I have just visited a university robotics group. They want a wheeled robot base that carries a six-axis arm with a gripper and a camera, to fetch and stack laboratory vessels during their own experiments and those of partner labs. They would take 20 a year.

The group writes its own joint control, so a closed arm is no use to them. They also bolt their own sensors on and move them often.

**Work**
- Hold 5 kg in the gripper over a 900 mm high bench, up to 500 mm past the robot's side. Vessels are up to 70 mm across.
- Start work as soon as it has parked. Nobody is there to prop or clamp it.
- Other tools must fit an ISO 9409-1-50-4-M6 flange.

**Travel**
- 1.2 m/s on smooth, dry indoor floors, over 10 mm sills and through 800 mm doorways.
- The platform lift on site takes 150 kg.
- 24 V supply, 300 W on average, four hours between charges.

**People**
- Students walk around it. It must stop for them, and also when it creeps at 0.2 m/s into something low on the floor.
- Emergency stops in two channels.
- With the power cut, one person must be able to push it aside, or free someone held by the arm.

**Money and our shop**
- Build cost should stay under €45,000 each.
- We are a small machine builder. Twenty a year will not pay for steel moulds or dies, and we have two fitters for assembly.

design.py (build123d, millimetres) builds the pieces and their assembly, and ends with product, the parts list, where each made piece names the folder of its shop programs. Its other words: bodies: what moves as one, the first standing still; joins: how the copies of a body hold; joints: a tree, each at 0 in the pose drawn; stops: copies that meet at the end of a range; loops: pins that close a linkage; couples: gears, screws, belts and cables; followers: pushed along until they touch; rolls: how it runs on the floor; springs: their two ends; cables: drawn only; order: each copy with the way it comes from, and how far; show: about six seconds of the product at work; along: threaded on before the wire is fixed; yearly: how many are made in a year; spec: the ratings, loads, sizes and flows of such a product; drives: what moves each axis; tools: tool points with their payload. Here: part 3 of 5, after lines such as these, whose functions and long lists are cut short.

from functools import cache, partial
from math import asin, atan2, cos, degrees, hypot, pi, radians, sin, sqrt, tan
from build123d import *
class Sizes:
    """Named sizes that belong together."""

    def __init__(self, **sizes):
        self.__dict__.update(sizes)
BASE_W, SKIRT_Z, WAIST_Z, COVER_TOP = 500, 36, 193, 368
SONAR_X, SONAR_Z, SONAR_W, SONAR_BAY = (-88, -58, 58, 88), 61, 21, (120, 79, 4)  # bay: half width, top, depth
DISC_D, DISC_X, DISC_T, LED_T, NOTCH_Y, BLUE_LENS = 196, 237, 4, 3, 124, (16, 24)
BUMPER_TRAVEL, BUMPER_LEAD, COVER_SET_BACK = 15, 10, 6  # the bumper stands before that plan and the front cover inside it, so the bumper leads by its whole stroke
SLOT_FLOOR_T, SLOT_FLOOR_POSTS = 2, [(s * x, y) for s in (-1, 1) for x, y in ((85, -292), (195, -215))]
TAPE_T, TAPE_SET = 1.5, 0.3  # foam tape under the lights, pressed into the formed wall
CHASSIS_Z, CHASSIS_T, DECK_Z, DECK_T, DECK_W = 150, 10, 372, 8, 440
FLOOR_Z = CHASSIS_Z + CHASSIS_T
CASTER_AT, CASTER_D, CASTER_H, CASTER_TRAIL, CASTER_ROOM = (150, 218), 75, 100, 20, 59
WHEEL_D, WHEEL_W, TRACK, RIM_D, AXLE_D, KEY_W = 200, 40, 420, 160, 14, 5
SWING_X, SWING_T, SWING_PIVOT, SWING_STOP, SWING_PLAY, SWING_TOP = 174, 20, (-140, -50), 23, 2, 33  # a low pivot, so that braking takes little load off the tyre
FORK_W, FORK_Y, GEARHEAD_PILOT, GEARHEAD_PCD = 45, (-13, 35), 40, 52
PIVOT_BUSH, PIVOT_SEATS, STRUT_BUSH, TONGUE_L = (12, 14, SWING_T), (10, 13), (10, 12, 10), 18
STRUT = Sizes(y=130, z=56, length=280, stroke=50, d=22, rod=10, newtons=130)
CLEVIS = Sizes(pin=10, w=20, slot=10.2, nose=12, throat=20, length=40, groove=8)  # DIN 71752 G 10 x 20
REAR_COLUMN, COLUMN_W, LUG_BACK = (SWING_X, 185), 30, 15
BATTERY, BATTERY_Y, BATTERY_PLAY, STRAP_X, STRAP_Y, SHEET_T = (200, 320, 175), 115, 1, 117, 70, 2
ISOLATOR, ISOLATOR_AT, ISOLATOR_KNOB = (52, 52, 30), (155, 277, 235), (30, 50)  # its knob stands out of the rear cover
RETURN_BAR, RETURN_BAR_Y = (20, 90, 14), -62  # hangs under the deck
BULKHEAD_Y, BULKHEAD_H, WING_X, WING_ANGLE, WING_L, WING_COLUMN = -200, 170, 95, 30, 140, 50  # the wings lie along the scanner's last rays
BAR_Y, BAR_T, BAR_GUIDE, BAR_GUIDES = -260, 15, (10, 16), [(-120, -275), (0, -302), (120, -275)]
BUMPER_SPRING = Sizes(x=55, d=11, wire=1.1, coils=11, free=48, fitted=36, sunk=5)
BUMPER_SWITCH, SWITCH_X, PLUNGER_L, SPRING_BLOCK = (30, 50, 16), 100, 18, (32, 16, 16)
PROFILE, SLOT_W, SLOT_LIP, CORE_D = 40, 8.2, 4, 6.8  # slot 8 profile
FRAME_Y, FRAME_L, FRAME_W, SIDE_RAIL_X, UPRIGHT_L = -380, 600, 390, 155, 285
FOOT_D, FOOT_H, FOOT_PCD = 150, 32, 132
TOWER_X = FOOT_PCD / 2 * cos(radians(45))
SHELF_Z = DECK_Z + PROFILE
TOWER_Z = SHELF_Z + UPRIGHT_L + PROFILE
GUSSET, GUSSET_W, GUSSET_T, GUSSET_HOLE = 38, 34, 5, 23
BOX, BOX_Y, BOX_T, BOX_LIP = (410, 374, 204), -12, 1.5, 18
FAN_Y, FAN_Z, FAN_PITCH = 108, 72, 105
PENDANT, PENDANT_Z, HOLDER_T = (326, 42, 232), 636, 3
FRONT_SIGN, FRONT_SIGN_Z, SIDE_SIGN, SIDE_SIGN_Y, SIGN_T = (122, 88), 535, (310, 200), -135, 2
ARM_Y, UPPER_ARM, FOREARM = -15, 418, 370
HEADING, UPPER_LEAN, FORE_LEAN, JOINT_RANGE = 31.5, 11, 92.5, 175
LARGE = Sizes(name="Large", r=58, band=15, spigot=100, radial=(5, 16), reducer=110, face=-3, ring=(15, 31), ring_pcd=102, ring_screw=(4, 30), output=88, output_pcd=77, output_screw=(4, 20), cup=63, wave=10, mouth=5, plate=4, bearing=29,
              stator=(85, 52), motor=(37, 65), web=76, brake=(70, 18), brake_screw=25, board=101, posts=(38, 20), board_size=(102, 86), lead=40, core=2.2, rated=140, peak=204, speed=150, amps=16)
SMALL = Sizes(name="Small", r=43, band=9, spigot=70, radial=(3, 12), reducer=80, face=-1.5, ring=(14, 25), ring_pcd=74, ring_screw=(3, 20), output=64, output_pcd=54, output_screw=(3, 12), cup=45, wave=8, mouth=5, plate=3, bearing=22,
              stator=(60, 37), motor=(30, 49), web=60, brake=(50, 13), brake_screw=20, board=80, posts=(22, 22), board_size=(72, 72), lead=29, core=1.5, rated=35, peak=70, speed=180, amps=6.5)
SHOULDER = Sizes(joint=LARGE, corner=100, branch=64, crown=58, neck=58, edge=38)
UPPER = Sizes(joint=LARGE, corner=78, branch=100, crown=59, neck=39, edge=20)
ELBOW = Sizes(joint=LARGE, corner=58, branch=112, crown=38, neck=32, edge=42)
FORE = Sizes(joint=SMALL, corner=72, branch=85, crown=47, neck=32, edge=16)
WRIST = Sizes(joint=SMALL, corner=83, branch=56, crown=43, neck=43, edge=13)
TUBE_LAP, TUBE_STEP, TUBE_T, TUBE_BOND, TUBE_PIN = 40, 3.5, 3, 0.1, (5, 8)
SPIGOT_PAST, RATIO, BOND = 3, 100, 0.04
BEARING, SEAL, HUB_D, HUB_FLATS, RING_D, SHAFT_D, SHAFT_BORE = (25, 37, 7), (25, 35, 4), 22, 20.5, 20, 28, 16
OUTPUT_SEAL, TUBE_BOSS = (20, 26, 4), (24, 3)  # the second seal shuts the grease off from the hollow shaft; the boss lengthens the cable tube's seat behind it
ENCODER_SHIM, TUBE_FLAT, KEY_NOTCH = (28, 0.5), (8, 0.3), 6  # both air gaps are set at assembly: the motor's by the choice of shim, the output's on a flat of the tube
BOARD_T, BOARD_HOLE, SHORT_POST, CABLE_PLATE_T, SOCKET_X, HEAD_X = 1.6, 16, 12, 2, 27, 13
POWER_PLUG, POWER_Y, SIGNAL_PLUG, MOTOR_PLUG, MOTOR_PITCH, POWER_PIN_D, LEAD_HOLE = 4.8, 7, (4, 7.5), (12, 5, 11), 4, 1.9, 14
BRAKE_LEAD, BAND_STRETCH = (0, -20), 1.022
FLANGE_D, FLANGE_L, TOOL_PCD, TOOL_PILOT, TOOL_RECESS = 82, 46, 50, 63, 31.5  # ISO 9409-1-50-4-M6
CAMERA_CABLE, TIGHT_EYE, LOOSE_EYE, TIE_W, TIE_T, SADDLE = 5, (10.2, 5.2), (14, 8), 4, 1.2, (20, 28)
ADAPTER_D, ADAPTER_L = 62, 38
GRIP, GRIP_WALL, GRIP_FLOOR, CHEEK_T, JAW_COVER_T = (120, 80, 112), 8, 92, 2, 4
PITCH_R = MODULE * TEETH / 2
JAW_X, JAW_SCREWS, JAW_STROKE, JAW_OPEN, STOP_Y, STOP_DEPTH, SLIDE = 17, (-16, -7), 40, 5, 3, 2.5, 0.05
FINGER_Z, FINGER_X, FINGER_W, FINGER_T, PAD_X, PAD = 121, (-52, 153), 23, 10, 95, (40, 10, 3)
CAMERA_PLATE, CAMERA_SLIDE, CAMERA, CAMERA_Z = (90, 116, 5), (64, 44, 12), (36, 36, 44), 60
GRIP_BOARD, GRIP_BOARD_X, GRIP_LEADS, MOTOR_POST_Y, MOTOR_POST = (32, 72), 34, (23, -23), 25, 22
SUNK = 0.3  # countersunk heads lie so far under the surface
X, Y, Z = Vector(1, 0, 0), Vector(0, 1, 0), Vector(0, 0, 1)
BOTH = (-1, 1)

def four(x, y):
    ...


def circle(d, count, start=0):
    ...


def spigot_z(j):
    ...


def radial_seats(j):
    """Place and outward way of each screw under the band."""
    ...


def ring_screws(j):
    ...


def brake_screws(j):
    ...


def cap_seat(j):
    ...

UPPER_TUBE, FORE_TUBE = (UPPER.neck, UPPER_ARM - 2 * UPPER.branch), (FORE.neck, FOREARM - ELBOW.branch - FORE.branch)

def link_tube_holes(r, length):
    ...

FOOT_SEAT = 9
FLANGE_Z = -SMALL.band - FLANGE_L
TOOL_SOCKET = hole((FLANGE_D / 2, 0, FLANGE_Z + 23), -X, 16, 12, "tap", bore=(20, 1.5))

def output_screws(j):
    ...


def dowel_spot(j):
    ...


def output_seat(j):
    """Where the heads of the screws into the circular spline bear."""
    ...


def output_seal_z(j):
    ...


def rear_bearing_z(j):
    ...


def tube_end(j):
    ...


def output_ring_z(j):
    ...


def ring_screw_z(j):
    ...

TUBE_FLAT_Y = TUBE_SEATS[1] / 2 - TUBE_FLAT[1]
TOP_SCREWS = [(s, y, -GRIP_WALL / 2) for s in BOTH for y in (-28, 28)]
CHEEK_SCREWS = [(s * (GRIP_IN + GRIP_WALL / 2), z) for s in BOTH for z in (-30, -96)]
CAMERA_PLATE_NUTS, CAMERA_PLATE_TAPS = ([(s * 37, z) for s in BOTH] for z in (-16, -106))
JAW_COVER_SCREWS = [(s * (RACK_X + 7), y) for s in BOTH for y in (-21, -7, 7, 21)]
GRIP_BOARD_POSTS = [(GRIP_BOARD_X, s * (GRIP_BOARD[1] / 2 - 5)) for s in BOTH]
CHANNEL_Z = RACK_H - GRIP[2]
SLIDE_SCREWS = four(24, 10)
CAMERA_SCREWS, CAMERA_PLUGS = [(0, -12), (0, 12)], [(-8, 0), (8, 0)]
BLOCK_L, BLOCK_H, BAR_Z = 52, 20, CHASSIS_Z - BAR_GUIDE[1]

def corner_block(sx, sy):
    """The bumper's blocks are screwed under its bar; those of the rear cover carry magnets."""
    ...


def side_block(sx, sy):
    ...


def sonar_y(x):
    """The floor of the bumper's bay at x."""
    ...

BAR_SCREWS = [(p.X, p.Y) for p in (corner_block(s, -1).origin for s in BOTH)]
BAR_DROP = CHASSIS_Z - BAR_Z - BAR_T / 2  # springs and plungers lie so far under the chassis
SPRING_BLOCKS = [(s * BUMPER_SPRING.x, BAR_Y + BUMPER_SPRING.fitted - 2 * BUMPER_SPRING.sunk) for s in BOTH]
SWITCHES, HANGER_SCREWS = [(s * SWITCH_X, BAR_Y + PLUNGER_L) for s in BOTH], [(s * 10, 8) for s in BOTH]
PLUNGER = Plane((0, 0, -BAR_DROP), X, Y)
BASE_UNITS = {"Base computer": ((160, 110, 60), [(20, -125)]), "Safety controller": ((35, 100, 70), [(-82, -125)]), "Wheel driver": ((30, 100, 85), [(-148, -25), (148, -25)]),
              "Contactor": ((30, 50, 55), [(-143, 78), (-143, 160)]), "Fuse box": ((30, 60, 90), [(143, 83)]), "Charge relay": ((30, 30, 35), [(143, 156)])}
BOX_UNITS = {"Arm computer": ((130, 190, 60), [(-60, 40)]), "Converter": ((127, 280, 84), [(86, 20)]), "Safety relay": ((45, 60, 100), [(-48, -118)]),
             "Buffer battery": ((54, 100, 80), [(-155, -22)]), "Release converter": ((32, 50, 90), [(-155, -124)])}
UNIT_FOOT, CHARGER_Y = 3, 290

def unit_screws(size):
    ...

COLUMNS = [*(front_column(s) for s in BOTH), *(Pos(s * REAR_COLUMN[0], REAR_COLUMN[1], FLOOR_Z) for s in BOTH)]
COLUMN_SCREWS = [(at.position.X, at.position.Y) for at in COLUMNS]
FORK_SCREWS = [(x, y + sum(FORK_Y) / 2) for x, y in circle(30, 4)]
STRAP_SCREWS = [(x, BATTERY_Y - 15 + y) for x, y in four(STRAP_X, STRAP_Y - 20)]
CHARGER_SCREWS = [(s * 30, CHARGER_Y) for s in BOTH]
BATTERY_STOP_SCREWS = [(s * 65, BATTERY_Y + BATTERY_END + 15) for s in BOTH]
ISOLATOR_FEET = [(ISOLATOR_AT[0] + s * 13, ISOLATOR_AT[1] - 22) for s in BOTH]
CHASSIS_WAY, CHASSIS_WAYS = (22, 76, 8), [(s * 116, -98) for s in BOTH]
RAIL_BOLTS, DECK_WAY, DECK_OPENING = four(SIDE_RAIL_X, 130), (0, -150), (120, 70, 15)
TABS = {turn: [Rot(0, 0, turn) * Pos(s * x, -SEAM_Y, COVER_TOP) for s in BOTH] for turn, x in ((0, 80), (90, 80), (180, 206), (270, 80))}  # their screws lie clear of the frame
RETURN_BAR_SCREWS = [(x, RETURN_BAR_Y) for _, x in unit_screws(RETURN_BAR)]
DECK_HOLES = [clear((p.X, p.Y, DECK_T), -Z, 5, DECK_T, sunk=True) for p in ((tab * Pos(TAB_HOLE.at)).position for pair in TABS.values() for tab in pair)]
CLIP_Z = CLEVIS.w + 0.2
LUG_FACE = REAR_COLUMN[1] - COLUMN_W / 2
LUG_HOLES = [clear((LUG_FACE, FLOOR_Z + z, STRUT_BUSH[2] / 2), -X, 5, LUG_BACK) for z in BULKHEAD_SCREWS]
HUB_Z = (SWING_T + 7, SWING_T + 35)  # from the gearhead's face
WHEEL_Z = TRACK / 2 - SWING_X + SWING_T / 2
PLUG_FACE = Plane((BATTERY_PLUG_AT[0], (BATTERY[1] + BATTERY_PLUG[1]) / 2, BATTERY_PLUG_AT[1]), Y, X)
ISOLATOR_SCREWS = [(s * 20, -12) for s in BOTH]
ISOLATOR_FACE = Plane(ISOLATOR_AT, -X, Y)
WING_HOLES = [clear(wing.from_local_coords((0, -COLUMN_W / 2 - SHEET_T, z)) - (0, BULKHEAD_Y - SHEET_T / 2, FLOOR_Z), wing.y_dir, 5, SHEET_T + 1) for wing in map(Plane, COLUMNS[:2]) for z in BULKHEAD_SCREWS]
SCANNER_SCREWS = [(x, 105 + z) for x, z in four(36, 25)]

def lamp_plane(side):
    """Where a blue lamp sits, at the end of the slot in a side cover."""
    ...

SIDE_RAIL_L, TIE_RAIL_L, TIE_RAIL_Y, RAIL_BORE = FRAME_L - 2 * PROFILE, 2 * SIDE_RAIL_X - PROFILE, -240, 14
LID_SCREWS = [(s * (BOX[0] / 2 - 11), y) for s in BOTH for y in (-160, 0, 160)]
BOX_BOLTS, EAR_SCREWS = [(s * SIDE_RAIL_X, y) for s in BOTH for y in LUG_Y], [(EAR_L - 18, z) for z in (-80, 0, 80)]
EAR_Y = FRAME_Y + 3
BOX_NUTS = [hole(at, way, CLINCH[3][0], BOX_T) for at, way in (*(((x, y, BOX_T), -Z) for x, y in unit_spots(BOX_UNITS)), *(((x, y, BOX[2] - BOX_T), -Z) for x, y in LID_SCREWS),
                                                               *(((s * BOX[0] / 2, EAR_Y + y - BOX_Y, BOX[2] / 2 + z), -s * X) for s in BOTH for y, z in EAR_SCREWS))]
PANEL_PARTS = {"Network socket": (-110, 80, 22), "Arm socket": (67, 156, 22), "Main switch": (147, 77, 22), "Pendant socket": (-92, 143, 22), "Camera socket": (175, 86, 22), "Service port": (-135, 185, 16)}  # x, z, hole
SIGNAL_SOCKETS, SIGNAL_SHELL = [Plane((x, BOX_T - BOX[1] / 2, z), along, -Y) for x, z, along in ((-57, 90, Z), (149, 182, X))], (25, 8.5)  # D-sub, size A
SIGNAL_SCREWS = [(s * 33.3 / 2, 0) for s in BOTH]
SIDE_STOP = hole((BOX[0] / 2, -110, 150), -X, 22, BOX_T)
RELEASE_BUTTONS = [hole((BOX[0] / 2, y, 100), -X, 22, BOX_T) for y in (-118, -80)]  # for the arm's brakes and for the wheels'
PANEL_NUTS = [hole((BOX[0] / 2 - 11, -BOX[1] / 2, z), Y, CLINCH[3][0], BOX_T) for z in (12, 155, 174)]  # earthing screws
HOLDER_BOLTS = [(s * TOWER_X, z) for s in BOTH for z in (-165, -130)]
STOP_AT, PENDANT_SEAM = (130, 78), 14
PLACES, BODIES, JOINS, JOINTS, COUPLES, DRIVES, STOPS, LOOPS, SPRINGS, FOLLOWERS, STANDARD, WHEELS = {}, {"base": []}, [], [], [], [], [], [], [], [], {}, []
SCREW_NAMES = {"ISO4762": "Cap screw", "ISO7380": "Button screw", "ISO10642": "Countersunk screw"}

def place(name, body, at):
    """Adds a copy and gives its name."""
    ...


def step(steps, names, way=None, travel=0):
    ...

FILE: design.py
def fit(steps, name, body, at, way=None, travel=0, join=None):
    """One copy, or several alike, brought in from one side; join is (copy, how)."""
    names = step(steps, [place(name, body, a) for a in (at if isinstance(at, list) else [at])], way, travel)
    JOINS.extend([n, *join] for n in names if join)
    return names if isinstance(at, list) else names[0]


def fit_group(steps, name, inner, way, travel):
    steps.append({"group": name, "steps": inner})
    step(steps, ["@" + name], way, travel)


def screws(steps, standard, m, length, body, spots, way, travel=0, **look):
    name = f"{SCREW_NAMES[standard]} M{m}x{length}"
    STANDARD[name] = {"bought": f"{standard} M{m}x{length}", **look}
    return fit(steps, name, body, [Plane(p, z_dir=way) for p in spots], way, travel or length + 10)


def hinge(name, on, moves, at, axis, **more):
    JOINTS.append({"name": name, "type": "hinge", "on": on, "moves": moves, "at": list(at), "axis": list(axis), **more})


def slide(name, on, moves, at, axis, travel, **more):
    JOINTS.append({"name": name, "type": "slide", "on": on, "moves": moves, "at": list(at), "axis": list(axis), "range": [0, travel], **more})


def spots(plane, points, z):
    return [plane.from_local_coords((x, y, z)) for x, y in points]


# ---------------------------------------------------------------- base
def strut_bush(steps, body, at, eye):
    fit(steps, "Strut bush", body, Plane(at - X * (STRUT_BUSH[2] / 2), Y, X), X, 20, (eye, "press"))


def clevis_pin(steps, body, at, way):
    """The pin comes from that side."""
    head = Plane(at + way * (CLEVIS.w / 2), -Z, -way)
    pin = fit(steps, "Clevis pin", body, head, way, 30)
    fit(steps, "Clevis clip", body, Plane(head.offset(CLIP_Z).origin, Y, -way), -Y, 16, (pin, "snap"))


def wheel_unit(steps, s):
    side = "left" if s > 0 else "right"
    arm, wheel, tube, rod, out, unit, bushed = f"{side} arm", f"{side} wheel", f"{side} strut", f"{side} strut rod", s * X, [], []
    motor = Plane((s * (SWING_X - SWING_T / 2), 0, WHEEL_D / 2), Z, out)
    pivot, foot = Vector(s * SWING_X, SWING_PIVOT[0], WHEEL_D / 2 + SWING_PIVOT[1]), Vector(s * SWING_X, STRUT.y, STRUT.z)
    head = foot + Z * STRUT.length
    strut_bush(bushed, "base", head, fit(bushed, "Strut lug", "base", Plane((head.X - STRUT_BUSH[2] / 2, 0, 0), Y, X)))
    fit_group(steps, f"{side} lug", bushed, -Y, 30)
    screws(steps, "ISO4762", 5, 25, "base", [(head.X, LUG_FACE - LUG_BACK, h.at.Y) for h in LUG_HOLES], -Y)
    lever = fit(unit, "Wheel arm", arm, Plane((s * SWING_X, 0, WHEEL_D / 2), Y, X))
    fit(unit, "Pivot bush", arm, Plane(pivot - X * (SWING_T / 2), Y, X), out, 30, (lever, "press"))
    strut_bush(unit, arm, foot, lever)
    fork = fit(unit, "Pivot fork", "base", Pos(pivot), Z, 50)
    fit(unit, "Pivot pin", "base", Plane(pivot - X * (FORK_W / 2), Y, X), X, 50, (fork, "press"))
    stop = fit(unit, "Stop pin", "base", Plane(pivot + (-FORK_W / 2, SWING_STOP, 0), Y, X), out, 50, (fork, "press"))
    pair = step(unit, [place("Wheel motor", arm, motor), place("Wheel shaft", wheel, motor)], -out, 70)
    screws(unit, "ISO4762", 5, 30, arm, spots(motor, circle(GEARHEAD_PCD, 4, 45), SWING_T), out)
    fit(unit, "Key", wheel, motor, Z, 50)
    tyred = []
    hub = fit(tyred, "Wheel hub", wheel, motor)
    tyre = fit(tyred, "Tyre", wheel, motor.offset(WHEEL_Z), out, 50, (hub, "glue"))
    fit_group(unit, wheel, tyred, out, 40)
    fit(unit, "Axle washer", wheel, motor.offset(HUB_Z[1]), out, 20)
    screws(unit, "ISO4762", 5, 12, wheel, [motor.offset(HUB_Z[1] + 2).origin], out)
    strut = step(unit, [place("Strut tube", tube, Pos(foot)), place("Strut rod", rod, Pos(foot))], Z, 40)
    clevis_pin(unit, rod, foot, -out)
    fit_group(steps, f"{side} drive", unit, -Z, 260)
    screws(steps, "ISO4762", 5, 20, "base", [(pivot.X + x, pivot.Y + y, FLOOR_Z) for x, y in FORK_SCREWS], Z)
    clevis_pin(steps, tube, head, -out)
    swing = round(2 * degrees(asin(SWING_PLAY / 2 / SWING_STOP)), 1)
    hinge(f"{side} suspension", "base", arm, pivot, X, range=[-swing, swing], holds_by=strut)
    hinge(wheel, arm, wheel, motor.origin, X)
    hinge(tube, "base", tube, head, X)
    slide(rod, tube, rod, foot, Z, STRUT.stroke, range=[k * STRUT.stroke / 2 for k in BOTH], holds_by=strut)
    LOOPS.append({"between": [rod, arm], "at": list(foot), "axis": list(X)})
    STOPS.extend({"joint": f"{side} suspension", "at": k * swing, "between": [lever, stop]} for k in BOTH)
    DRIVES.append({"joint": wheel, "by": pair, "rated": 12, "peak": 25, "speed": 900, "brake": True})
    WHEELS.append([wheel, tyre])


def caster(steps, k, x, y):
    top, axle, fork, wheel = Vector(x, y, CASTER_H), Vector(x, y + CASTER_TRAIL, CASTER_D / 2), f"caster fork {k}", f"caster wheel {k}"
    parts = step(steps, [place("Caster stem", "base", Pos(top)), place("Caster fork", fork, Pos(top)), place("Caster wheel", wheel, Plane(axle, z_dir=X))], -Z, 90)
    hinge(fork, "base", fork, top, Z)
    hinge(wheel, fork, wheel, axle, X)
    WHEELS.append([wheel, parts[2]])


def fit_units(steps, units, floor, length):
    for name, (size, places) in units.items():
        fit(steps, name, "base", [Pos(floor + p) for p in places], Z, 220)
        screws(steps, "ISO4762", 3, length, "base", [floor + p + (*q, UNIT_FOOT) for p in places for q in unit_screws(size)], Z, 220)


def cover_group(name, at, tabs=(), blocks=(), body="base"):
    """A cover with its bonded tabs and blocks. One that hangs by its tabs is held below by magnets, so it comes off after two screws."""
    steps = []
    cover = fit(steps, name, body, at)
    for tab in tabs:
        fit(steps, "Cover tab", "base", tab, Plane(tab).y_dir, 30, (cover, "glue"))
    for plane, end in blocks:
        fit(steps, "Cover block", body, plane, -end * plane.x_dir, 60, (cover, "glue"))
        if tabs:
            fit(steps, "Cover magnet", "base", plane, Z, 15)
    return steps, cover


def end_cover(name, sy, turn, body="base"):
    at = Rot(0, 0, turn) if turn else Pos(0, -BUMPER_LEAD)
    group, cover = cover_group(name, at, TABS[turn] if turn else (), [(corner_block(s, sy), 1) for s in BOTH], body)
    fit(group, "Sonar", body, [at * Plane((x, sonar_y(x) - 1.5, SONAR_Z), X, -Y).location for x in SONAR_X], sy * Y, 40, (cover, "glue"))
    return group


def build_bumper(steps):
    group, z = end_cover("Bumper", -1, 0, "bumper"), CHASSIS_Z - BAR_DROP
    fit(group, "Bumper lip", "bumper", Pos(0, -BUMPER_LEAD), -Z, 30, ("Bumper-1", "glue"))
    bar = fit(group, "Bumper bar", "bumper", Pos(0, 0, BAR_Z), Y, 110)
    screws(group, "ISO10642", 5, 25, "bumper", [(x, y, BAR_Z + BAR_T - SUNK) for x, y in BAR_SCREWS], Z, 45)
    fit(steps, "Spring block", "base", [Pos(x, y, CHASSIS_Z) for x, y in SPRING_BLOCKS], -Z, 30)
    slide("bumper", "base", "bumper", (0, BAR_GUIDES[0][1], z), Y, BUMPER_TRAVEL)
    for side, (x, y) in zip(("right plunger", "left plunger"), SWITCHES):
        switch, plunger = step(steps, [place("Bumper switch", "base", Pos(x, y, CHASSIS_Z)), place("Switch plunger", side, Pos(x, y, CHASSIS_Z) * PLUNGER.location)], -Z, 30)
        slide(side, "base", side, (x, y, z), Y, BUMPER_TRAVEL)
        FOLLOWERS.append({"joint": side, "between": [plunger, bar], "toward": -1})
        STOPS.extend({"joint": side, "at": end, "between": [plunger, switch]} for end in (0, BUMPER_TRAVEL))
    screws(steps, "ISO4762", 4, 25, "base", [(x + u, y + v, CHASSIS_Z - SPRING_BLOCK[2]) for x, y in SPRING_BLOCKS + SWITCHES for u, v in HANGER_SCREWS], -Z)
    for x, _ in SPRING_BLOCKS:
        tip = Vector(x, BAR_Y - BUMPER_SPRING.sunk, z)
        SPRINGS.append({"copy": fit(steps, "Bumper spring", "base", Plane(tip, X, Y), -Y, 20), "from": ["bumper", list(tip)], "to": ["base", list(tip + Y * BUMPER_SPRING.fitted)]})
    fit_group(steps, "bumper", group, -Y, 160)
    guides = fit(steps, "Shoulder screw", "base", [Plane((x, y, BAR_Z), z_dir=-Z) for x, y in BAR_GUIDES], -Z, 110)
    STOPS.extend({"joint": "bumper", "at": end, "between": [bar, guides[0]]} for end in (0, BUMPER_TRAVEL))


BATTERY_AT = Pos(0, BATTERY_Y, FLOOR_Z + SHEET_T)
PLUG_AT = Plane(BATTERY_AT * PLUG_FACE.location)


def build_base(steps):
    chassis = fit(steps, "Chassis plate", "base", Pos(0, 0, CHASSIS_Z))
    fit(steps, "Chassis grommet", "base", [Pos(x, y, CHASSIS_Z) for x, y in CHASSIS_WAYS], Z, 20, (chassis, "snap"))
    fit(steps, "Column", "base", COLUMNS, Z, 30)
    screws(steps, "ISO4762", 12, 30, "base", [(x, y, CHASSIS_Z) for x, y in COLUMN_SCREWS], -Z)
    fit(steps, "Caster post", "base", [Pos(x, y, CASTER_H) for x, y in four(*CASTER_AT)], -Z, 30)
    screws(steps, "ISO4762", 12, 30, "base", [(x, y, FLOOR_Z) for x, y in four(*CASTER_AT)], Z)
    for s in BOTH:
        wheel_unit(steps, s)
    build_bumper(steps)
    for k, (x, y) in enumerate(four(*CASTER_AT), 1):
        caster(steps, k, x, y)
    fit(steps, "Charging contacts", "base", Pos(0, CHARGER_Y, CHASSIS_Z), -Z, 160)
    screws(steps, "ISO10642", 5, 20, "base", [(x, y, FLOOR_Z - SUNK) for x, y in CHARGER_SCREWS], Z)
    fit_units(steps, BASE_UNITS, Z * FLOOR_Z, 8)
    fit(steps, "Battery tray", "base", Pos(0, BATTERY_Y, FLOOR_Z), Z, 220)
    fit(steps, "Battery strap", "base", [Pos(0, y, FLOOR_Z + SHEET_T) for _, y in STRAP_SCREWS[:2]], Z, 220)
    screws(steps, "ISO4762", 5, 10, "base", [(x, y, FLOOR_Z + 2 * SHEET_T) for x, y in STRAP_SCREWS], Z, 220)

    front, lid, wall = [], [], Pos(0, BULKHEAD_Y - SHEET_T / 2, FLOOR_Z)
    fit(front, "Bulkhead", "base", wall)
    fit(front, "Laser scanner", "base", Pos(0, BULKHEAD_Y - SHEET_T, FLOOR_Z), -Y, 20)
    screws(front, "ISO4762", 5, 12, "base", [(x, BULKHEAD_Y, FLOOR_Z + z) for x, z in SCANNER_SCREWS], Y)
    fit_group(steps, "scanner", front, Z, 240)
    for h in WING_HOLES:
        screws(steps, "ISO4762", 5, 12, "base", [wall.position + h.at], -h.way)
    fit(steps, f"Standoff {SHORT_POST}", "base", [Pos(x, y, FLOOR_Z) for x, y in SLOT_FLOOR_POSTS], Z, 30)
    fit(steps, "Slot floor", "base", Pos(0, 0, FLOOR_Z + SHORT_POST), -Y, 220)
    screws(steps, "ISO7380", 3, 6, "base", [(x, y, FLOOR_Z + SHORT_POST + SLOT_FLOOR_T) for x, y in SLOT_FLOOR_POSTS], Z)
    fit(steps, "Isolator bracket", "base", Pos(*ISOLATOR_AT[:2], FLOOR_Z), Z, 30)
    screws(steps, "ISO4762", 5, 10, "base", [(x, y, FLOOR_Z + SHEET_T) for x, y in ISOLATOR_FEET], Z, 120)
    fit(steps, "Isolator", "base", ISOLATOR_FACE, Z, 60)
    screws(steps, "ISO7380", 4, 10, "base", spots(ISOLATOR_FACE, ISOLATOR_SCREWS, SHEET_T), Y)
    deck = fit(lid, "Deck", "base", Pos(0, 0, DECK_Z - DECK_T))
    fit(lid, "Return bar", "base", Plane((0, RETURN_BAR_Y, DECK_Z - DECK_T), Y, -Z), -Z, 30)
    screws(lid, "ISO4762", 3, 8, "base", [(x, y, DECK_Z - DECK_T - UNIT_FOOT) for x, y in RETURN_BAR_SCREWS], -Z, 40)
    fit_group(steps, "deck", lid, Z, 40)
    fit(steps, "Deck grommet", "base", Pos(*DECK_WAY, DECK_Z - DECK_T), Z, 20, (deck, "snap"))
    screws(steps, "ISO10642", 8, 25, "base", [(x, y, DECK_Z - SUNK) for x, y in COLUMN_SCREWS], Z)

    battery = fit(steps, "Battery", "base", BATTERY_AT, Y, 400)
    fit(steps, "Battery stop", "base", Pos(0, BATTERY_Y, FLOOR_Z), Y, 80)
    screws(steps, "ISO4762", 5, 8, "base", [(x, y, FLOOR_Z + SHEET_T) for x, y in BATTERY_STOP_SCREWS], Z, 220)
    fit(steps, "Battery plug", "base", PLUG_AT, X, 30, (battery, "press"))
    fit_group(steps, "rear cover", end_cover("Rear cover", 1, 180), Y, 160)
    fit_group(steps, "front cover", cover_group("Front cover", Pos(), TABS[0])[0], -Y, 160)
    for name, s, turn in (("Left cover", 1, 90), ("Right cover", -1, 270)):
        group, cover = cover_group(name, Pos(), TABS[turn], [(side_block(s, sy), -1) for sy in BOTH])
        lights = ((Plane((s * DISC_X, 0, WAIST_Z), Z, s * X), s * X, ("Ring tape", "Light ring", "Light disc")), (lamp_plane(s), -Y, ("Lamp tape", "Blue lamp", "Blue lens")))
        for seat, way, layers in lights:
            under = cover
            for layer, z in zip(layers, (0, TAPE_T, TAPE_T + LED_T)):
                under = fit(group, layer, "base", seat.offset(z - TAPE_SET), way, 110, (under, "glue"))
        fit_group(steps, name.lower(), group, s * X, 60)
    screws(steps, "ISO10642", 5, 20, "base", [(h.at.X, h.at.Y, DECK_Z - SUNK) for h in DECK_HOLES], Z)


# ---------------------------------------------------------------- frame, controller and pendant
FRAME_ENDS = (FRAME_Y + PROFILE / 2, FRAME_Y + FRAME_L - PROFILE / 2)
BOX_AT = Vector(0, BOX_Y, SHELF_Z)
PANEL_Y = BOX_Y - BOX[1] / 2
CLAMP_AT = Vector(-66, PANEL_Y, SHELF_Z + BOX[2] - 2)
HOLDER = Plane((0, FRAME_Y + FRAME_L, PENDANT_Z), -X, Y)
# Corner brackets: the corner, the leg on the rail, the leg on the upright
LOW_BRACKETS = [(Vector(s * TOWER_X + k * PROFILE / 2, FRAME_ENDS[end], SHELF_Z), k * X, Z) for end, s, k in ((0, -1, -1), (0, -1, 1), (0, 1, 1), (1, -1, -1), (1, 1, 1))]
TOP_BRACKETS = [(Vector(s * TOWER_X, y + k * PROFILE / 2, TOWER_Z - PROFILE), k * Y, -Z) for s in BOTH for y, k in zip(FRAME_ENDS, (1, -1))]


def slot_nuts(steps, points, along, out, travel):
    fit(steps, "Slot nut", "base", [Plane(p, along, out) for p in points], along, travel)


def rack_ear(steps, s):
    ear = fit(steps, "Rack ear", "base", Plane((s * (BOX[0] + SHEET_T) / 2, EAR_Y, SHELF_Z + BOX[2] / 2), -s * X, -s * Z), s * X, 50)
    screws(steps, "ISO7380", 3, 6, "base", [(s * (BOX[0] / 2 + SHEET_T), EAR_Y + y, SHELF_Z + BOX[2] / 2 + z) for y, z in EAR_SCREWS], s * X)
    return ear

def controller():
    steps, lid = [], []
    tray = fit(steps, "Controller tray", "base", Pos(BOX_AT))
    for h in BOX_NUTS:
        fit(steps, "Clinch nut M3", "base", Plane(BOX_AT + h.at + h.way * BOX_T, z_dir=h.way), h.way, 10, (tray, "press"))
    fit_units(steps, BOX_UNITS, BOX_AT + Z * BOX_T, 6)
    fit(steps, "Supply socket", "base", Plane((*DECK_WAY, SHELF_Z), X, -Z), -Z, 30, (tray, "snap"))  # held by its ring nut
    fit(steps, "Side stop button", "base", Plane(BOX_AT + SIDE_STOP.at, Y, X), X, 30, (tray, "snap"))  # held by its ring nut
    fit(steps, "Release button", "base", [Plane(BOX_AT + h.at, Y, X) for h in RELEASE_BUTTONS], X, 30, (tray, "snap"))  # held by its ring nut
    wall = Plane(BOX_AT + (-BOX[0] / 2, FAN_Y, FAN_Z), Y, -X)
    fit(steps, "Fan", "base", wall.offset(-BOX_T), X, 30)
    fit(steps, "Fan filter", "base", wall, -X, 30)
    screws(steps, "ISO4762", 4, 20, "base", spots(wall, four(FAN_PITCH / 2, FAN_PITCH / 2), 8), -X)
    cover = fit(lid, "Controller lid", "base", Pos(BOX_AT))
    fit(lid, "Clinch nut M3", "base", [Plane(BOX_AT + h.at + Y * BOX_T, z_dir=Y) for h in PANEL_NUTS], Y, 10, (cover, "press"))
    for name, (x, z, _) in PANEL_PARTS.items():
        fit(lid, name, "base", Plane((x, PANEL_Y, SHELF_Z + z), X, -Y), -Y, 30, (cover, "snap"))  # each is held by its ring nut
    fit(lid, "Cable clamp", "base", Plane(CLAMP_AT, X, -Y), -Y, 30, (cover, "glue"))
    for plane in (Plane(Pos(BOX_AT) * p.location) for p in SIGNAL_SOCKETS):
        fit(lid, "Signal socket", "base", plane, Y, 20)
        screws(lid, "ISO7380", 3, 6, "base", spots(plane, SIGNAL_SCREWS, BOX_T), -Y)
    fit_group(steps, "controller lid", lid, Z, 220)
    screws(steps, "ISO7380", 3, 6, "base", [BOX_AT + (x, y, BOX[2]) for x, y in LID_SCREWS], Z)
    screws(steps, "ISO7380", 3, 6, "base", [BOX_AT + h.at for h in PANEL_NUTS], -Y)
    rack_ear(steps, 1)
    return steps


def build_frame(steps):
    z, lower, bolts = DECK_Z + PROFILE / 2, [], [BOX_AT + p for p in BOX_BOLTS]
    fit(lower, "Tie rail", "base", Plane((-TIE_RAIL_L / 2, TIE_RAIL_Y, z), Y, X))
    for s in BOTH:
        screws(lower, "ISO7380", 8, 20, "base", [(s * (TIE_RAIL_L / 2 + SLOT_LIP), TIE_RAIL_Y, z)], s * X)
    fit(lower, "Side rail", "base", [Plane((s * SIDE_RAIL_X, FRAME_Y + PROFILE, z), -X, Y) for s in BOTH], Y, 200)
    slot_nuts(lower, [p for p in bolts if p.Y < 0], Y, Z, FRAME_L)
    for y, k in zip(FRAME_ENDS, BOTH):
        screws(lower, "ISO7380", 8, 20, "base", [(s * SIDE_RAIL_X, y - k * (PROFILE / 2 - SLOT_LIP), z) for s in BOTH], k * Y)
        fit(lower, "Cross rail", "base", Plane((-FRAME_W / 2, y, z), Y, X), X, FRAME_W)
    spare = Vector(-FRAME_W / 2, FRAME_ENDS[0], z - GUSSET_HOLE)  # an unused bracket with its screw and nut
    fit(lower, "Corner bracket", "base", Plane(spare, Z, -X), -X, 20)
    screws(lower, "ISO7380", 8, 20, "base", [(-FRAME_W / 2 - GUSSET_T, FRAME_ENDS[0], z)], -X)
    screws(lower, "ISO7380", 8, 20, "base", [spare + (-GUSSET_HOLE, 0, GUSSET_T)], Z)
    fit(lower, "Slot nut", "base", Plane(spare + (-GUSSET_HOLE, 0, 1), Y, Z), -Z, 20)

    for corner, leg, up in LOW_BRACKETS:
        slot_nuts(lower, [corner + leg * GUSSET_HOLE], X, up, FRAME_W)
    for p in (p for p in bolts if p.Y > 0):
        slot_nuts(lower, [p], X * (p.X / SIDE_RAIL_X), Z, 60)
    posts = {}
    for k, (x, y) in enumerate([(s * TOWER_X, y) for y in FRAME_ENDS for s in BOTH], 1):
        post, feet = [], []
        posts[k] = fit(post, "Upright", "base", Pos(x, y, SHELF_Z))
        if y > 0:
            slot_nuts(post, [p for p in spots(HOLDER, HOLDER_BOLTS, 0) if p.X * x > 0], Z, Y, UPRIGHT_L)
        for corner, leg, up in LOW_BRACKETS + TOP_BRACKETS:
            middle = corner - leg * (PROFILE / 2)
            if hypot(middle.X - x, middle.Y - y) < 1:
                slot_nuts(post, [corner + up * GUSSET_HOLE], -up, leg, 50)
                fit(post, "Corner bracket", "base", Plane(corner, leg, up), leg, 20)
                screws(post, "ISO7380", 8, 16, "base", [corner + up * GUSSET_HOLE + leg * GUSSET_T], leg)
                if up == Z:
                    feet.append(corner + leg * GUSSET_HOLE + up * GUSSET_T)
        fit_group(lower, f"upright {k}", post, Z, 220)
        screws(lower, "ISO7380", 8, 16, "base", feet, Z)
        screws(lower, "ISO4762", 8, 40, "base", [(x, y, DECK_Z + RAIL_BORE)], -Z, 60)
    fit_group(steps, "lower frame", lower, Z, 30)
    screws(steps, "ISO4762", 8, 35, "base", [(x, y, SHELF_Z - RAIL_BORE) for x, y in RAIL_BOLTS], Z, 60)

    for s in BOTH:
        rail = []
        fit(rail, "Top rail", "base", Plane((s * TOWER_X, FRAME_Y, TOWER_Z - PROFILE / 2), -X, Y))
        slot_nuts(rail, [corner + leg * GUSSET_HOLE for corner, leg, _ in TOP_BRACKETS if corner.X * s > 0], Y, -Z, FRAME_L)
        slot_nuts(rail, [(s * TOWER_X, ARM_Y + k * TOWER_X, TOWER_Z) for k in BOTH], Y, Z, FRAME_L)
        fit_group(steps, f"top rail {s + 2}", rail, Z, 30)
        screws(steps, "ISO4762", 8, 40, "base", [(s * TOWER_X, y, TOWER_Z - RAIL_BORE) for y in FRAME_ENDS], Z, 60)
        upward = screws([], "ISO7380", 8, 16, "base", [corner + leg * GUSSET_HOLE + up * GUSSET_T for corner, leg, up in TOP_BRACKETS if corner.X * s > 0], -Z)
        steps.append({"put": upward, "path": [[0, 0, -50], [s * 250, 0, 0]]})
    steps += [{"group": "controller", "steps": controller()}, {"put": ["@controller"], "path": [[0, 0, 42], [0, -42, 0], [480, 0, 0]]}]
    screws(steps, "ISO7380", 8, 12, "base", [p + Z * BOX_T for p in bolts], Z, 220)
    ear = rack_ear(steps, -1)
    fit(steps, "Side sign", "base", Plane((-BOX[0] / 2 - SHEET_T, SIDE_SIGN_Y, SHELF_Z + BOX[2] / 2), Y, -X), -X, 20, (ear, "glue"))
    sign = fit(steps, "Front sign", "base", Plane((0, FRAME_Y, FRONT_SIGN_Z), X, -Y), -Y, 20, (posts[1], "glue"))
    JOINS.append([sign, posts[2], "glue"])

    face = HOLDER.offset(HOLDER_T)
    holder = fit(steps, "Pendant holder", "base", HOLDER, Y, 20)
    screws(steps, "ISO7380", 8, 16, "base", spots(HOLDER, HOLDER_BOLTS, HOLDER_T), Y)
    pendant, _ = step(steps, [place("Teach pendant", "pendant", face), place("Stop button", "pendant", face.location * Pos(*STOP_AT, PENDANT[1]))], Z, 130)
    slide("pendant", "base", "pendant", face.origin, Z, PENDANT[2] / 2, comes_out=True)
    STOPS.append({"joint": "pendant", "at": 0, "between": [pendant, holder]})


# ---------------------------------------------------------------- arm
REACH = Vector(-cos(radians(HEADING)), sin(radians(HEADING)))
ACROSS = Z.cross(REACH)
UPPER_WAY, FORE_WAY = (Z * cos(radians(a)) + REACH * sin(radians(a)) for a in (UPPER_LEAN, FORE_LEAN))
CORNER_1 = Vector(0, ARM_Y, TOWER_Z + FOOT_H + LARGE.band + SHOULDER.corner)
CORNER_2 = CORNER_1 + ACROSS * (SHOULDER.branch + LARGE.band + UPPER.corner)
CORNER_3 = CORNER_2 + UPPER_WAY * UPPER_ARM
CORNER_E = CORNER_3 - ACROSS * (UPPER.corner + LARGE.band + ELBOW.corner)
CORNER_4 = CORNER_E + FORE_WAY * FOREARM
CORNER_5 = CORNER_4 + ACROSS * (FORE.corner + SMALL.band + WRIST.branch)
CORNER_6 = CORNER_5 + REACH * (WRIST.corner + SMALL.band + WRIST.branch)


def mouth(c, corner, branch, axis):
    return Plane(corner - axis * c.corner, branch, axis)


MOUTH = {1: mouth(SHOULDER, CORNER_1, ACROSS, Z), 2: mouth(UPPER, CORNER_2, UPPER_WAY, ACROSS), 3: mouth(UPPER, CORNER_3, -UPPER_WAY, ACROSS),
         4: mouth(FORE, CORNER_4, -FORE_WAY, -ACROSS), 5: mouth(WRIST, CORNER_5, -ACROSS, -REACH), 6: mouth(WRIST, CORNER_6, -REACH, Z)}
ELBOW_AT = mouth(ELBOW, CORNER_E, FORE_WAY, -ACROSS)
OUTPUT = {k: Plane(MOUTH[k].origin, way, MOUTH[k].z_dir) for k, way in {1: X, 2: Z, 3: FORE_WAY, 4: -REACH, 5: Z, 6: X}.items()}
# Casting, its name, the link that houses the joint, the link on its output
AXES = {1: (SHOULDER, "Shoulder", "shoulder", "base"), 2: (UPPER, "Upper arm", "upper arm", "shoulder"), 3: (UPPER, "Upper arm", "upper arm", "forearm"),
        4: (FORE, "Forearm", "forearm", "wrist 1"), 5: (WRIST, "Wrist", "wrist 1", "wrist 2"), 6: (WRIST, "Wrist", "wrist 2", "tool")}
POSE = {2: UPPER_LEAN, 3: FORE_LEAN - UPPER_LEAN, 4: FORE_LEAN - 90, 5: 90}
HAND = OUTPUT[6].offset(FLANGE_Z - ADAPTER_L)


def build_joint(steps, k, housing):
    c, _, link, carried = AXES[k]
    j, at, out, rotor = c.joint, MOUTH[k], OUTPUT[k], f"rotor {k}"
    back, front, size = at.z_dir, -at.z_dir, j.name + " "

    def ball_bearing(z, way):
        outer, inner = step(spindle, [place("Bearing outer ring", link, at.offset(z)), place("Bearing inner ring", rotor, at.offset(z))], way, 50)
        JOINS.append([inner, shaft, "press"])
        return outer

    spindle, plate, flanged, wired = [], [], [], []
    shaft = fit(spindle, size + "rotor shaft", rotor, at)
    magnets = fit(spindle, size + "rotor", rotor, at, front, 80, (shaft, "glue"))
    fixed = ball_bearing(j.bearing, front)
    ball_bearing(rear_bearing_z(j), back)
    fit(steps, "Wave spring", link, at.offset(rear_bearing_z(j) + BEARING[2]), front, 90)
    stator = fit(steps, size + "stator", link, at, front, 90, (housing, "glue"))
    fit_group(steps, f"spindle {k}", spindle, front, 110)
    cover = fit(plate, size + "bearing plate", link, at)
    fit(plate, "Shaft seal", link, at.offset(j.bearing - 2 - SEAL[2]), front, 20, (cover, "press"))
    fit_group(steps, f"bearing plate {k}", plate, front, 50)
    flexspline, spline, wave = step(steps, [place(size + "flexspline", link, at), place(size + "circular spline", carried, out), place(size + "wave generator", rotor, at)], front, 40)
    JOINS.extend([[fixed, cover, "glue"], [wave, shaft, "press"]])  # the shaft's tail stands on an anvil, so that no force passes the balls
    screws(steps, "ISO4762", *j.ring_screw, link, spots(at, ring_screws(j), j.ring[0]), front, 50)
    fit(steps, size + "glide ring", link, at, front, 20, (housing, "press"))
    flange = fit(flanged, size + "output flange", carried, out)
    tube = fit(flanged, size + "cable tube", carried, at, back, 30, (flange, "press"))
    fit(flanged, "Output seal", carried, out.offset(output_seal_z(j)), back, 130, (flange, "press"))
    fit(flanged, "Dowel 3x8", carried, out.location * Pos(*dowel_spot(j), j.face - 4.5), back, 20, (flange, "press"))
    fit(flanged, "Tube grommet", carried, out.offset(spigot_z(j) - TUBE_BOSS[1]).reverse(), front, 20, (flange, "press"))
    fit_group(steps, f"output {k}", flanged, front, 130)
    screws(steps, "ISO4762", *j.output_screw, carried, spots(out, output_screws(j), output_seat(j)), front, 40)

    brake = step(steps, [place(size + "brake", link, at.offset(j.web)), place(size + "brake disc", rotor, at.offset(j.web))], back, 90)
    screws(steps, "ISO4762", 3, j.brake_screw, link, spots(at, brake_screws(j), j.web + j.brake[1]), back, 90)
    fit(steps, f"Standoff {j.board - j.web}", link, [at.location * Pos(x, y, j.web) for x, y in four(*j.posts)], back, 90)
    fit(steps, "Encoder shim", rotor, at.offset(j.board - 6 - ENCODER_SHIM[1]), back, 70)  # picked in steps of 0.1 by the head's height and the shoulder's depth under the standoffs
    fit(steps, "Motor encoder ring", rotor, at.offset(j.board - 6), back, 70, (shaft, "glue"))
    board = fit(wired, size + "drive board", link, at.offset(j.board))
    fit(wired, "Motor encoder head", link, at.location * Pos(0, HEAD_X, j.board - 2.5), front, 10, (board, "solder"))
    fit(wired, "Output encoder head", link, at.location * Pos(0, -HEAD_X, j.board + BOARD_T), back, 10, (board, "solder"))
    for socket, spot in (("Motor socket", (0, j.lead)), ("Brake socket", BRAKE_LEAD)):
        fit(wired, socket, link, at.location * Pos(*spot, j.board), front, 10, (board, "solder"))
    for socket, turn in (("Angled bus socket", 0), ("Bus socket", 180)):
        fit(wired, socket, link, at.location * Rot(0, 0, turn) * Pos(SOCKET_X, 0, j.board + BOARD_T), back, 20, (board, "solder"))
    fit_group(steps, f"drive board {k}", wired, back, 70)
    fit(steps, f"Standoff {SHORT_POST}", link, [at.location * Pos(x, y, j.board + BOARD_T) for x, y in four(*j.posts)], back, 70)
    fit(steps, "Output encoder ring", carried, at.offset(output_ring_z(j)), back, 60)  # it lies on a 0.5 feeler strip over its head while the screw is tightened
    fit(steps, "Dog screw M3x8", carried, Plane(at.from_local_coords((0, TUBE_FLAT_Y + 8, ring_screw_z(j))), z_dir=at.y_dir), at.y_dir, 12)
    fit(steps, "Tube grommet", carried, out.offset(tube_end(j)), back, 60, (tube, "press"))
    fit(steps, size + "cable plate", link, at.offset(cap_seat(j) - CABLE_PLATE_T), back, 60)

    hinge(f"J{k}", *((carried, link) if k < 3 else (link, carried)), at.origin, back, range=[s * JOINT_RANGE - POSE.get(k, 0) for s in BOTH])
    hinge(rotor, link, rotor, at.origin, back)
    COUPLES.append({"follows": rotor, "drive": f"J{k}", "ratio": (RATIO + 1) * (-1 if k < 3 else 1), "between": [wave, flexspline if k < 3 else spline], "unit": True})
    DRIVES.append({"joint": f"J{k}", "by": [stator, magnets], "rated": j.rated, "peak": j.peak, "speed": j.speed, "brake": True})


def close_joint(steps, k):
    """The radial screws between a collar and its spigot, and the band that is stretched over them."""
    j, out, body = AXES[k][0].joint, OUTPUT[k], AXES[k][3]
    for p, way in radial_seats(j):
        screws(steps, "ISO10642", *j.radial, body, [out.from_local_coords(p - way * SUNK)], out.from_local_coords(way) - out.origin)
    steps.append({"put": [place(j.name + " band", body, out.offset(-j.band))], "in_place": "opened"})


def cap_joint(steps, k):
    """The caps go on last, when the bus has been threaded and plugged from link to link."""
    (c, name, link, _), at = AXES[k], MOUTH[k]
    seat = cap_seat(c.joint)
    fit(steps, name + " cap", link, at, at.z_dir, 60)
    screws(steps, "ISO4762", 3, 10, link, spots(at, four(*c.joint.posts), seat + 3), at.z_dir, 60, finish="zinc steel")


def link_tube(steps, name, size, at, first):
    """Gives the tube, and the steps that pin it once its second casting is on."""
    tube, pinning = fit(steps, name + " tube", name.lower(), at, at.z_dir, TUBE_LAP + 10, (first, "glue")), []
    for h in link_tube_holes(*size):
        way = at.from_local_coords(h.way) - at.origin
        fit(pinning, name + " pin", name.lower(), Plane(at.from_local_coords(h.at + h.way * 0.1), z_dir=way), -way, 15, (tube, "press"))
    return tube, pinning


def housing(steps, k, way=None, join=None):
    return fit(steps, AXES[k][1] + " housing", AXES[k][2], MOUTH[k], way, TUBE_LAP + 10, join)


def build_arm(steps):
    socketed = []
    fit(socketed, "Foot", "base", OUTPUT[1])
    fit(socketed, "Foot socket", "base", Plane((0, ARM_Y, TOWER_Z + 2), X, -Z), -Z, 20)
    fit_group(steps, "foot", socketed, Z, 40)
    screws(steps, "ISO4762", 8, 20, "base", [(x, ARM_Y + y, TOWER_Z + FOOT_SEAT) for x, y in four(TOWER_X, TOWER_X)], Z, 50, finish="zinc steel")
    links = {k: [] for k in range(1, 6)}
    build_joint(links[1], 1, housing(links[1], 1))
    lower = housing(links[2], 2)
    tube, pinning = link_tube(links[2], "Upper arm", UPPER_TUBE, Plane(CORNER_2 + UPPER_WAY * UPPER.branch, ACROSS, UPPER_WAY), lower)
    upper = housing(links[2], 3, UPPER_WAY, (tube, "glue"))
    links[2] += pinning
    build_joint(links[2], 2, lower)
    build_joint(links[2], 3, upper)
    tube, pinning = link_tube(links[3], "Forearm", FORE_TUBE, Plane(CORNER_E + FORE_WAY * ELBOW.branch, ACROSS, FORE_WAY), fit(links[3], "Elbow", "forearm", ELBOW_AT))
    wrist = housing(links[3], 4, FORE_WAY, (tube, "glue"))
    links[3] += pinning
    build_joint(links[3], 4, wrist)
    for k in (5, 6):
        build_joint(links[k - 1], k, housing(links[k - 1], k))
    for k, link in links.items():
        fit_group(steps, f"link {k}", link, MOUTH[k].z_dir * (1 if k < 3 else -1), 30)
        close_joint(steps, k)
    flange = fit(steps, "Tool flange", "tool", OUTPUT[6], -Z, 30)
    close_joint(steps, 6)
    fit(steps, "Tool socket", "tool", Plane(OUTPUT[6].from_local_coords(TOOL_SOCKET.at - X * TOOL_SOCKET.bore[1]), z_dir=X), X, 20)
    fit(steps, "Dowel 6x12", "tool", OUTPUT[6].location * Pos(0, TOOL_PCD / 2, FLANGE_Z - 6), -Z, 20, (flange, "press"))
    for k in AXES:
        cap_joint(steps, k)


# ---------------------------------------------------------------- gripper
FACE = Plane(HAND.origin - Y * (GRIP[1] / 2), X, -Y)
SLIDE_AT = Plane(FACE.offset(CHEEK_T + CAMERA_PLATE[2]).origin - Z * CAMERA_Z, X, -Y)
CAMERA_AT = SLIDE_AT.offset(CAMERA_SLIDE[2] + CAMERA[1] / 2).origin


def build_gripper(steps):
    o, unit, drive, eye = HAND.origin, [], [], []
    fit(steps, "Tool adapter", "tool", HAND, -Z, 20)
    fit(steps, "Gripper top", "tool", HAND, -Z, 20)
    screws(steps, "ISO4762", 6, 55, "tool", spots(HAND, circle(TOOL_PCD, 4, 45), -GRIP_WALL), -Z)
    body = fit(unit, "Gripper body", "tool", HAND)
    rings = step(unit, [place("Pinion bearing outer ring", "tool", HAND.offset(CHANNEL_Z)), place("Pinion bearing inner ring", "pinion", HAND.offset(CHANNEL_Z))], -Z, 30)
    pinion = fit(unit, "Pinion", "pinion", HAND, -Z, 50, (rings[1], "press"))
    JOINS.append([rings[0], body, "press"])
    jaws = {s: fit(unit, "Jaw", name, Plane(o - s * JAW_OPEN * Y, s * X, Z), -Z, 30) for s, name in ((1, "front jaw"), (-1, "rear jaw"))}
    lid, low = [], -GRIP[2] - JAW_COVER_T
    cover = fit(lid, "Jaw cover", "tool", HAND.offset(low))
    fit(lid, "Pinion bush", "tool", HAND.offset(low), Z, 10, (cover, "press"))
    pins = {s: fit(lid, "Dowel 3x6", "tool", Pos(o + (s * JAW_X, s * STOP_Y, low)), Z, 10, (cover, "press")) for s in BOTH}
    fit_group(unit, "jaw cover", lid, -Z, 30)
    screws(unit, "ISO7380", 3, 10, "tool", spots(HAND, JAW_COVER_SCREWS, low), -Z)
    coupling = fit(unit, "Coupling", "pinion", HAND.offset(1 - GRIP_FLOOR), Z, 100, (pinion, "clamp"))
    posts, deck = [(0, s * MOTOR_POST_Y) for s in BOTH], MOTOR_POST - GRIP_FLOOR
    fit(unit, f"Standoff {MOTOR_POST}", "tool", [Pos(p) for p in spots(HAND, posts, -GRIP_FLOOR)], Z, 100)
    fit(drive, "Motor plate", "tool", HAND.offset(deck))
    motor = step(drive, [place("Gripper motor", "tool", HAND.offset(deck + 3)), place("Gripper motor shaft", "pinion", HAND.offset(deck - 10))], Z, 30)
    screws(drive, "ISO7380", 3, 6, "tool", spots(HAND, circle(23, 2, 90), deck), -Z)
    fit_group(unit, "gripper motor", drive, Z, 100)
    JOINS.append([coupling, motor[1], "clamp"])
    screws(unit, "ISO4762", 3, 8, "tool", spots(HAND, posts, deck + 3), Z, 80)
    fit(unit, f"Standoff {SHORT_POST}", "tool", [Pos(p) for p in spots(HAND, GRIP_BOARD_POSTS, -GRIP_FLOOR)], Z, 100)
    fit(unit, "Gripper board", "tool", Pos(o + (GRIP_BOARD_X, 0, SHORT_POST - GRIP_FLOOR)), Z, 100)
    screws(unit, "ISO7380", 3, 6, "tool", spots(HAND, GRIP_BOARD_POSTS, SHORT_POST - GRIP_FLOOR + BOARD_T), Z, 100)
    for s, name in ((1, "front jaw"), (-1, "rear jaw")):
        side, shut = Plane(o - s * Y * (GRIP[1] / 2), s * X, -s * Y), o - s * JAW_OPEN * Y
        plate = []
        cheek = fit(plate, "Cheek", "tool", side)
        fit(plate, "Clinch nut M4", "tool", [Plane(p, z_dir=s * Y) for p in spots(side, CAMERA_PLATE_NUTS, 0)], s * Y, 10, (cheek, "press"))
        fit_group(unit, name.replace("jaw", "cheek"), plate, -s * Y, 20)
        screws(unit, "ISO7380", 4, 10, "tool", spots(side, CHEEK_SCREWS, CHEEK_T), -s * Y)
        finger = fit(unit, "Finger", name, Plane(shut - Z * (FINGER_Z + FINGER_T * (s > 0)), X, s * Z), -Z, 20)
        screws(unit, "ISO4762", 4, 16, name, [shut + (s * JAW_X, s * y, -FINGER_Z - FINGER_T) for y in JAW_SCREWS], -Z)
        fit(unit, "Finger pad", name, Plane(shut + (PAD_X, 0, -FINGER_Z - FINGER_T / 2), X, -s * Y), -Z, 20, (finger, "glue"))
        JOINTS.append({"name": name, "type": "slide", "on": "tool", "moves": name, "at": list(o - Z * GRIP[2]), "axis": list(-s * Y), "range": [-JAW_OPEN, JAW_STROKE - JAW_OPEN]})
        COUPLES.append({"follows": name, "drive": "grip", "ratio": radians(PITCH_R), "between": [jaws[s], pinion]})
        STOPS.extend({"joint": name, "at": end, "between": [jaws[s], pins[s]]} for end in JOINTS[-1]["range"])
    fit(unit, "Camera plate", "tool", FACE.offset(CHEEK_T), -Y, 20)
    for length, places in ((10, CAMERA_PLATE_NUTS), (16, CAMERA_PLATE_TAPS)):
        screws(unit, "ISO7380", 4, length, "tool", spots(FACE, places, CHEEK_T + CAMERA_PLATE[2]), -Y)
    step(eye, [place("Camera", "tool", Pos(CAMERA_AT)), *(place("Camera plug", "tool", Pos(CAMERA_AT + (x, y, CAMERA[2] / 2))) for x, y in CAMERA_PLUGS)])
    fit(eye, "Lens", "tool", Pos(CAMERA_AT - Z * (CAMERA[2] / 2)), -Z, 20)
    fit(eye, "Camera slide", "tool", SLIDE_AT, Y, 20)
    screws(eye, "ISO10642", 3, 16, "tool", spots(SLIDE_AT, CAMERA_SCREWS, SUNK), Y)
    fit_group(unit, "camera", eye, -Y, 20)
    screws(unit, "ISO7380", 4, 16, "tool", spots(SLIDE_AT, SLIDE_SCREWS, CAMERA_SLIDE[2]), -Y)
    fit_group(steps, "gripper", unit, -Z, 40)
    for s in BOTH:
        screws(steps, "ISO4762", 4, 16, "tool", [o + (s * GRIP[0] / 2, y, z) for k, y, z in TOP_SCREWS if k == s], s * X)
    hinge("grip", "tool", "pinion", o - Z * GRIP_FLOOR, -Z, range=[round(degrees(mm / PITCH_R), 1) for mm in (-JAW_OPEN, JAW_STROKE - JAW_OPEN)])
    DRIVES.append({"joint": "grip", "by": motor, "rated": 1.5, "peak": 3, "speed": 320, "brake": True})


ORDER = []
for build in (build_base, build_frame, build_arm, build_gripper):
    build(ORDER)
# What holds the camera's cables. The flange's eye grips them and relieves the plugs; they slide in the eyes on wrist and forearm, and the saddle grips them again behind their service loop
TIES = {"Flange cable tie": Sizes(body="tool", on="Tool flange-1", d=FLANGE_D, eye=TIGHT_EYE, heads=[115], at=OUTPUT[6].offset(-SMALL.band - 8).location * Rot(0, 0, -115)),
        "Wrist cable tie": Sizes(body="wrist 1", on="Wrist housing-1", d=2 * SMALL.r, eye=LOOSE_EYE, heads=[125, 35, -45], at=Plane(MOUTH[5].offset(22).origin, Z, REACH).location * Rot(0, 0, -125)),
        "Forearm cable tie": Sizes(body="forearm", on="Forearm tube-1", d=2 * FORE.neck, eye=LOOSE_EYE, heads=[-105], at=Plane(CORNER_E + FORE_WAY * 215, -ACROSS, FORE_WAY).location * Rot(0, 0, 105)),
        "Cable saddle": Sizes(body="upper arm", on="Upper arm tube-1", d=2 * UPPER.neck, eye=TIGHT_EYE, heads=[], at=Plane(CORNER_2 + UPPER_WAY * 255, -ACROSS, UPPER_WAY).location)}
for name, tie in TIES.items():
    if tie.heads:
        fit(ORDER, name, tie.body, tie.at, join=(tie.on, "tie"))
        ORDER[-1]["in_place"] = "tied"
    else:
        fit(ORDER, name, tie.body, tie.at, -ACROSS, 20, (tie.on, "glue"))


# ================================================================ cables
CABLES, BEND = [], 3.1  # bend radius, in diameters
# The arm's bus: a 4 mm2 PTFE core for each pole of 48 V, and between them a lead with the stop rail and the CAN pair. Diameter, place in the cable tube, side of the socket, colour
BUS = ((3.6, (1.2, 1.9), 1, "red rubber"), (3.6, (1.2, -1.9), -1, "black rubber"), (4, (-2, 0), 0, "blue rubber"))
RED, BLUE, YELLOW = ({"finish": colour + " rubber"} for colour in ("red", "blue", "yellow"))


def cable(d, *points, finish="black rubber"):
    """Each point is (place, direction) on the base, or (body, place, direction)."""
    CABLES.append({"d": d, "finish": finish, "through": [[p[0] if len(p) == 3 else "base", list(Vector(p[-2])), list(Vector(p[-1]).normalized())] for p in points]})


def on(body, plane, point, way):
    return body, plane.from_local_coords(point), plane.from_local_coords(way) - plane.origin


def backward(points):
    return [(body, point, -way) for body, point, way in points[::-1]]


def run(d, *corners):
    """The points of a cable that goes straight from corner to corner."""
    spots = [Vector(p) for p in corners]
    ways = [(b - a).normalized() for a, b in zip(spots, spots[1:])]
    bends = [(spot + way * (s * BEND * d * tan(radians(a.get_angle(b)) / 2)), way) for spot, a, b in zip(spots[1:], ways, ways[1:]) for s, way in zip(BOTH, (a, b))]
    return [(spots[0], ways[0]), *bends, (spots[-1], ways[-1])]


def over(start, end, z, *via):
    """The corners on the way up from start, across at height z and down to end."""
    return [start, *((x, y, z) for x, y in (tuple(start)[:2], *via, tuple(end)[:2])), end]


def lead(d, *corners, **look):
    cable(d, *run(d, *corners), **look)


def arch(d, *way, **look):
    lead(d, *over(*way), **look)


def into_tube(k, d, spot, side):
    """From a drive board's upright socket over into the cable tube."""
    c, _, link, _ = AXES[k]
    plug = c.joint.board + BOARD_T + 13
    return [on(link, MOUTH[k], *p) for p in run(d, *over((-SOCKET_X, side * POWER_Y, plug), (*spot, plug - 10), plug + BEND * d))[1:]]


def from_branch(k, spot, side):
    """Out of a link's tube or the joint before, into a drive board's angled socket."""
    c, _, link, _ = AXES[k]
    x = c.branch + (TUBE_LAP if c.neck < c.joint.r else -SPIGOT_PAST)
    return [on(link, MOUTH[k], (x, -spot[1], c.corner + spot[0]), -X), on(link, MOUTH[k], (SOCKET_X + 9, -side * POWER_Y, c.joint.board + BOARD_T + 4), -X)]


def wire_joint(k):
    """The leads of motor and brake lie half round the brake: they are plugged with the board held outside the housing."""
    j, link = AXES[k][0].joint, AXES[k][2]
    r = j.brake[0] / 2 + 1.4
    round_brake = lambda z, *angles: [((r * cos(a), r * sin(a), z), (sin(a), -cos(a), 0)) for a in map(radians, angles)]
    for n in (-1, 0, 1):
        z, bend, pin = j.web + j.core * (1.9 + 1.1 * n), BEND * j.core, -n * MOTOR_PITCH
        rise = run(j.core, (1 + 1.1 * n * j.core, -r, j.motor[1]), (1 + 1.1 * n * j.core, -r, z), (-20, -r, z))[:-1]
        points = [*rise, *round_brake(z, 225, 180, 135), ((pin - bend, j.lead, z), X), ((pin, j.lead, j.board - MOTOR_PLUG[2]), Z)]
        cable(j.core, *(on(link, MOUTH[k], *p) for p in points), finish="orange rubber")
    z, y = j.web + 6, -j.lead - 5
    points = [((0, j.brake[0] / 2 + 0.6, z + 1), X), *round_brake(z, 45, 0, -50), *run(1.6, (9, y, z), (0, y, z), (0, y, j.board - 2), (0, BRAKE_LEAD[1] - 8, j.board - 2))[1:]]
    cable(1.6, *(on(link, MOUTH[k], *p) for p in points))


def wire_arm():
    for d, spot, side, colour in BUS:
        out, home = lambda k: into_tube(k, d, spot, side), lambda k: from_branch(k, spot, side)
        bend = [on("forearm", MOUTH[3], (*spot, spigot_z(LARGE) - TUBE_BOSS[1] - 2), -Z), on("forearm", ELBOW_AT, (30, 4 * side, ELBOW.corner), X)]
        twist = [on("upper arm", MOUTH[2], (UPPER_ARM / 2, 0, UPPER.corner + 4 * side), X)]
        foot = [on("base", MOUTH[1], (*spot, 12 - LARGE.band - FOOT_H), -Z)]
        for points in (out(1) + foot, out(2) + home(1), backward(home(2)) + twist + home(3), out(3) + bend + home(4), out(4) + home(5), out(5) + home(6)):
            cable(d, *points, finish=colour)
    for k in AXES:
        wire_joint(k)
    hand, top = lambda point, way: on("tool", HAND, point, way), SHORT_POST - GRIP_FLOOR + BOARD_T
    to_tool = lambda s: [*into_tube(6, 3, (0, 2 * s), 0.25 * s), on("tool", MOUTH[6], (0, 2 * s, spigot_z(SMALL) - TUBE_BOSS[1] - 2), -Z)]
    cable(3, *to_tool(1), hand((-2, 0, 0), -Z), hand((9, 0, -10.5), X), hand((22, 0, -10.5), X), hand((GRIP_BOARD_X, 10, -35), -Z), hand((GRIP_BOARD_X, GRIP_LEADS[0], top), -Z))
    cable(3, *to_tool(-1), on("tool", OUTPUT[6], TOOL_SOCKET.at - X * 11.5, X))
    cable(3, hand((13, 0, -30), X), hand((30, -14, -48), -Z), hand((GRIP_BOARD_X, GRIP_LEADS[1], top), -Z))


def terminal(name, x=0, y=0, copy=0):
    units, floor = (BASE_UNITS, Z * FLOOR_Z) if name in BASE_UNITS else (BOX_UNITS, BOX_AT + Z * BOX_T)
    (w, d, h), places = units[name]
    return floor + places[copy] + (x, y + (10 - d / 2) * (w > 60), h + 8)


def socket(name, out=40):
    x, z, _ = PANEL_PARTS[name]
    return Vector(x, PANEL_Y - out, SHELF_Z + z)


SUPPLY_AT = Vector(*DECK_WAY, SHELF_Z)
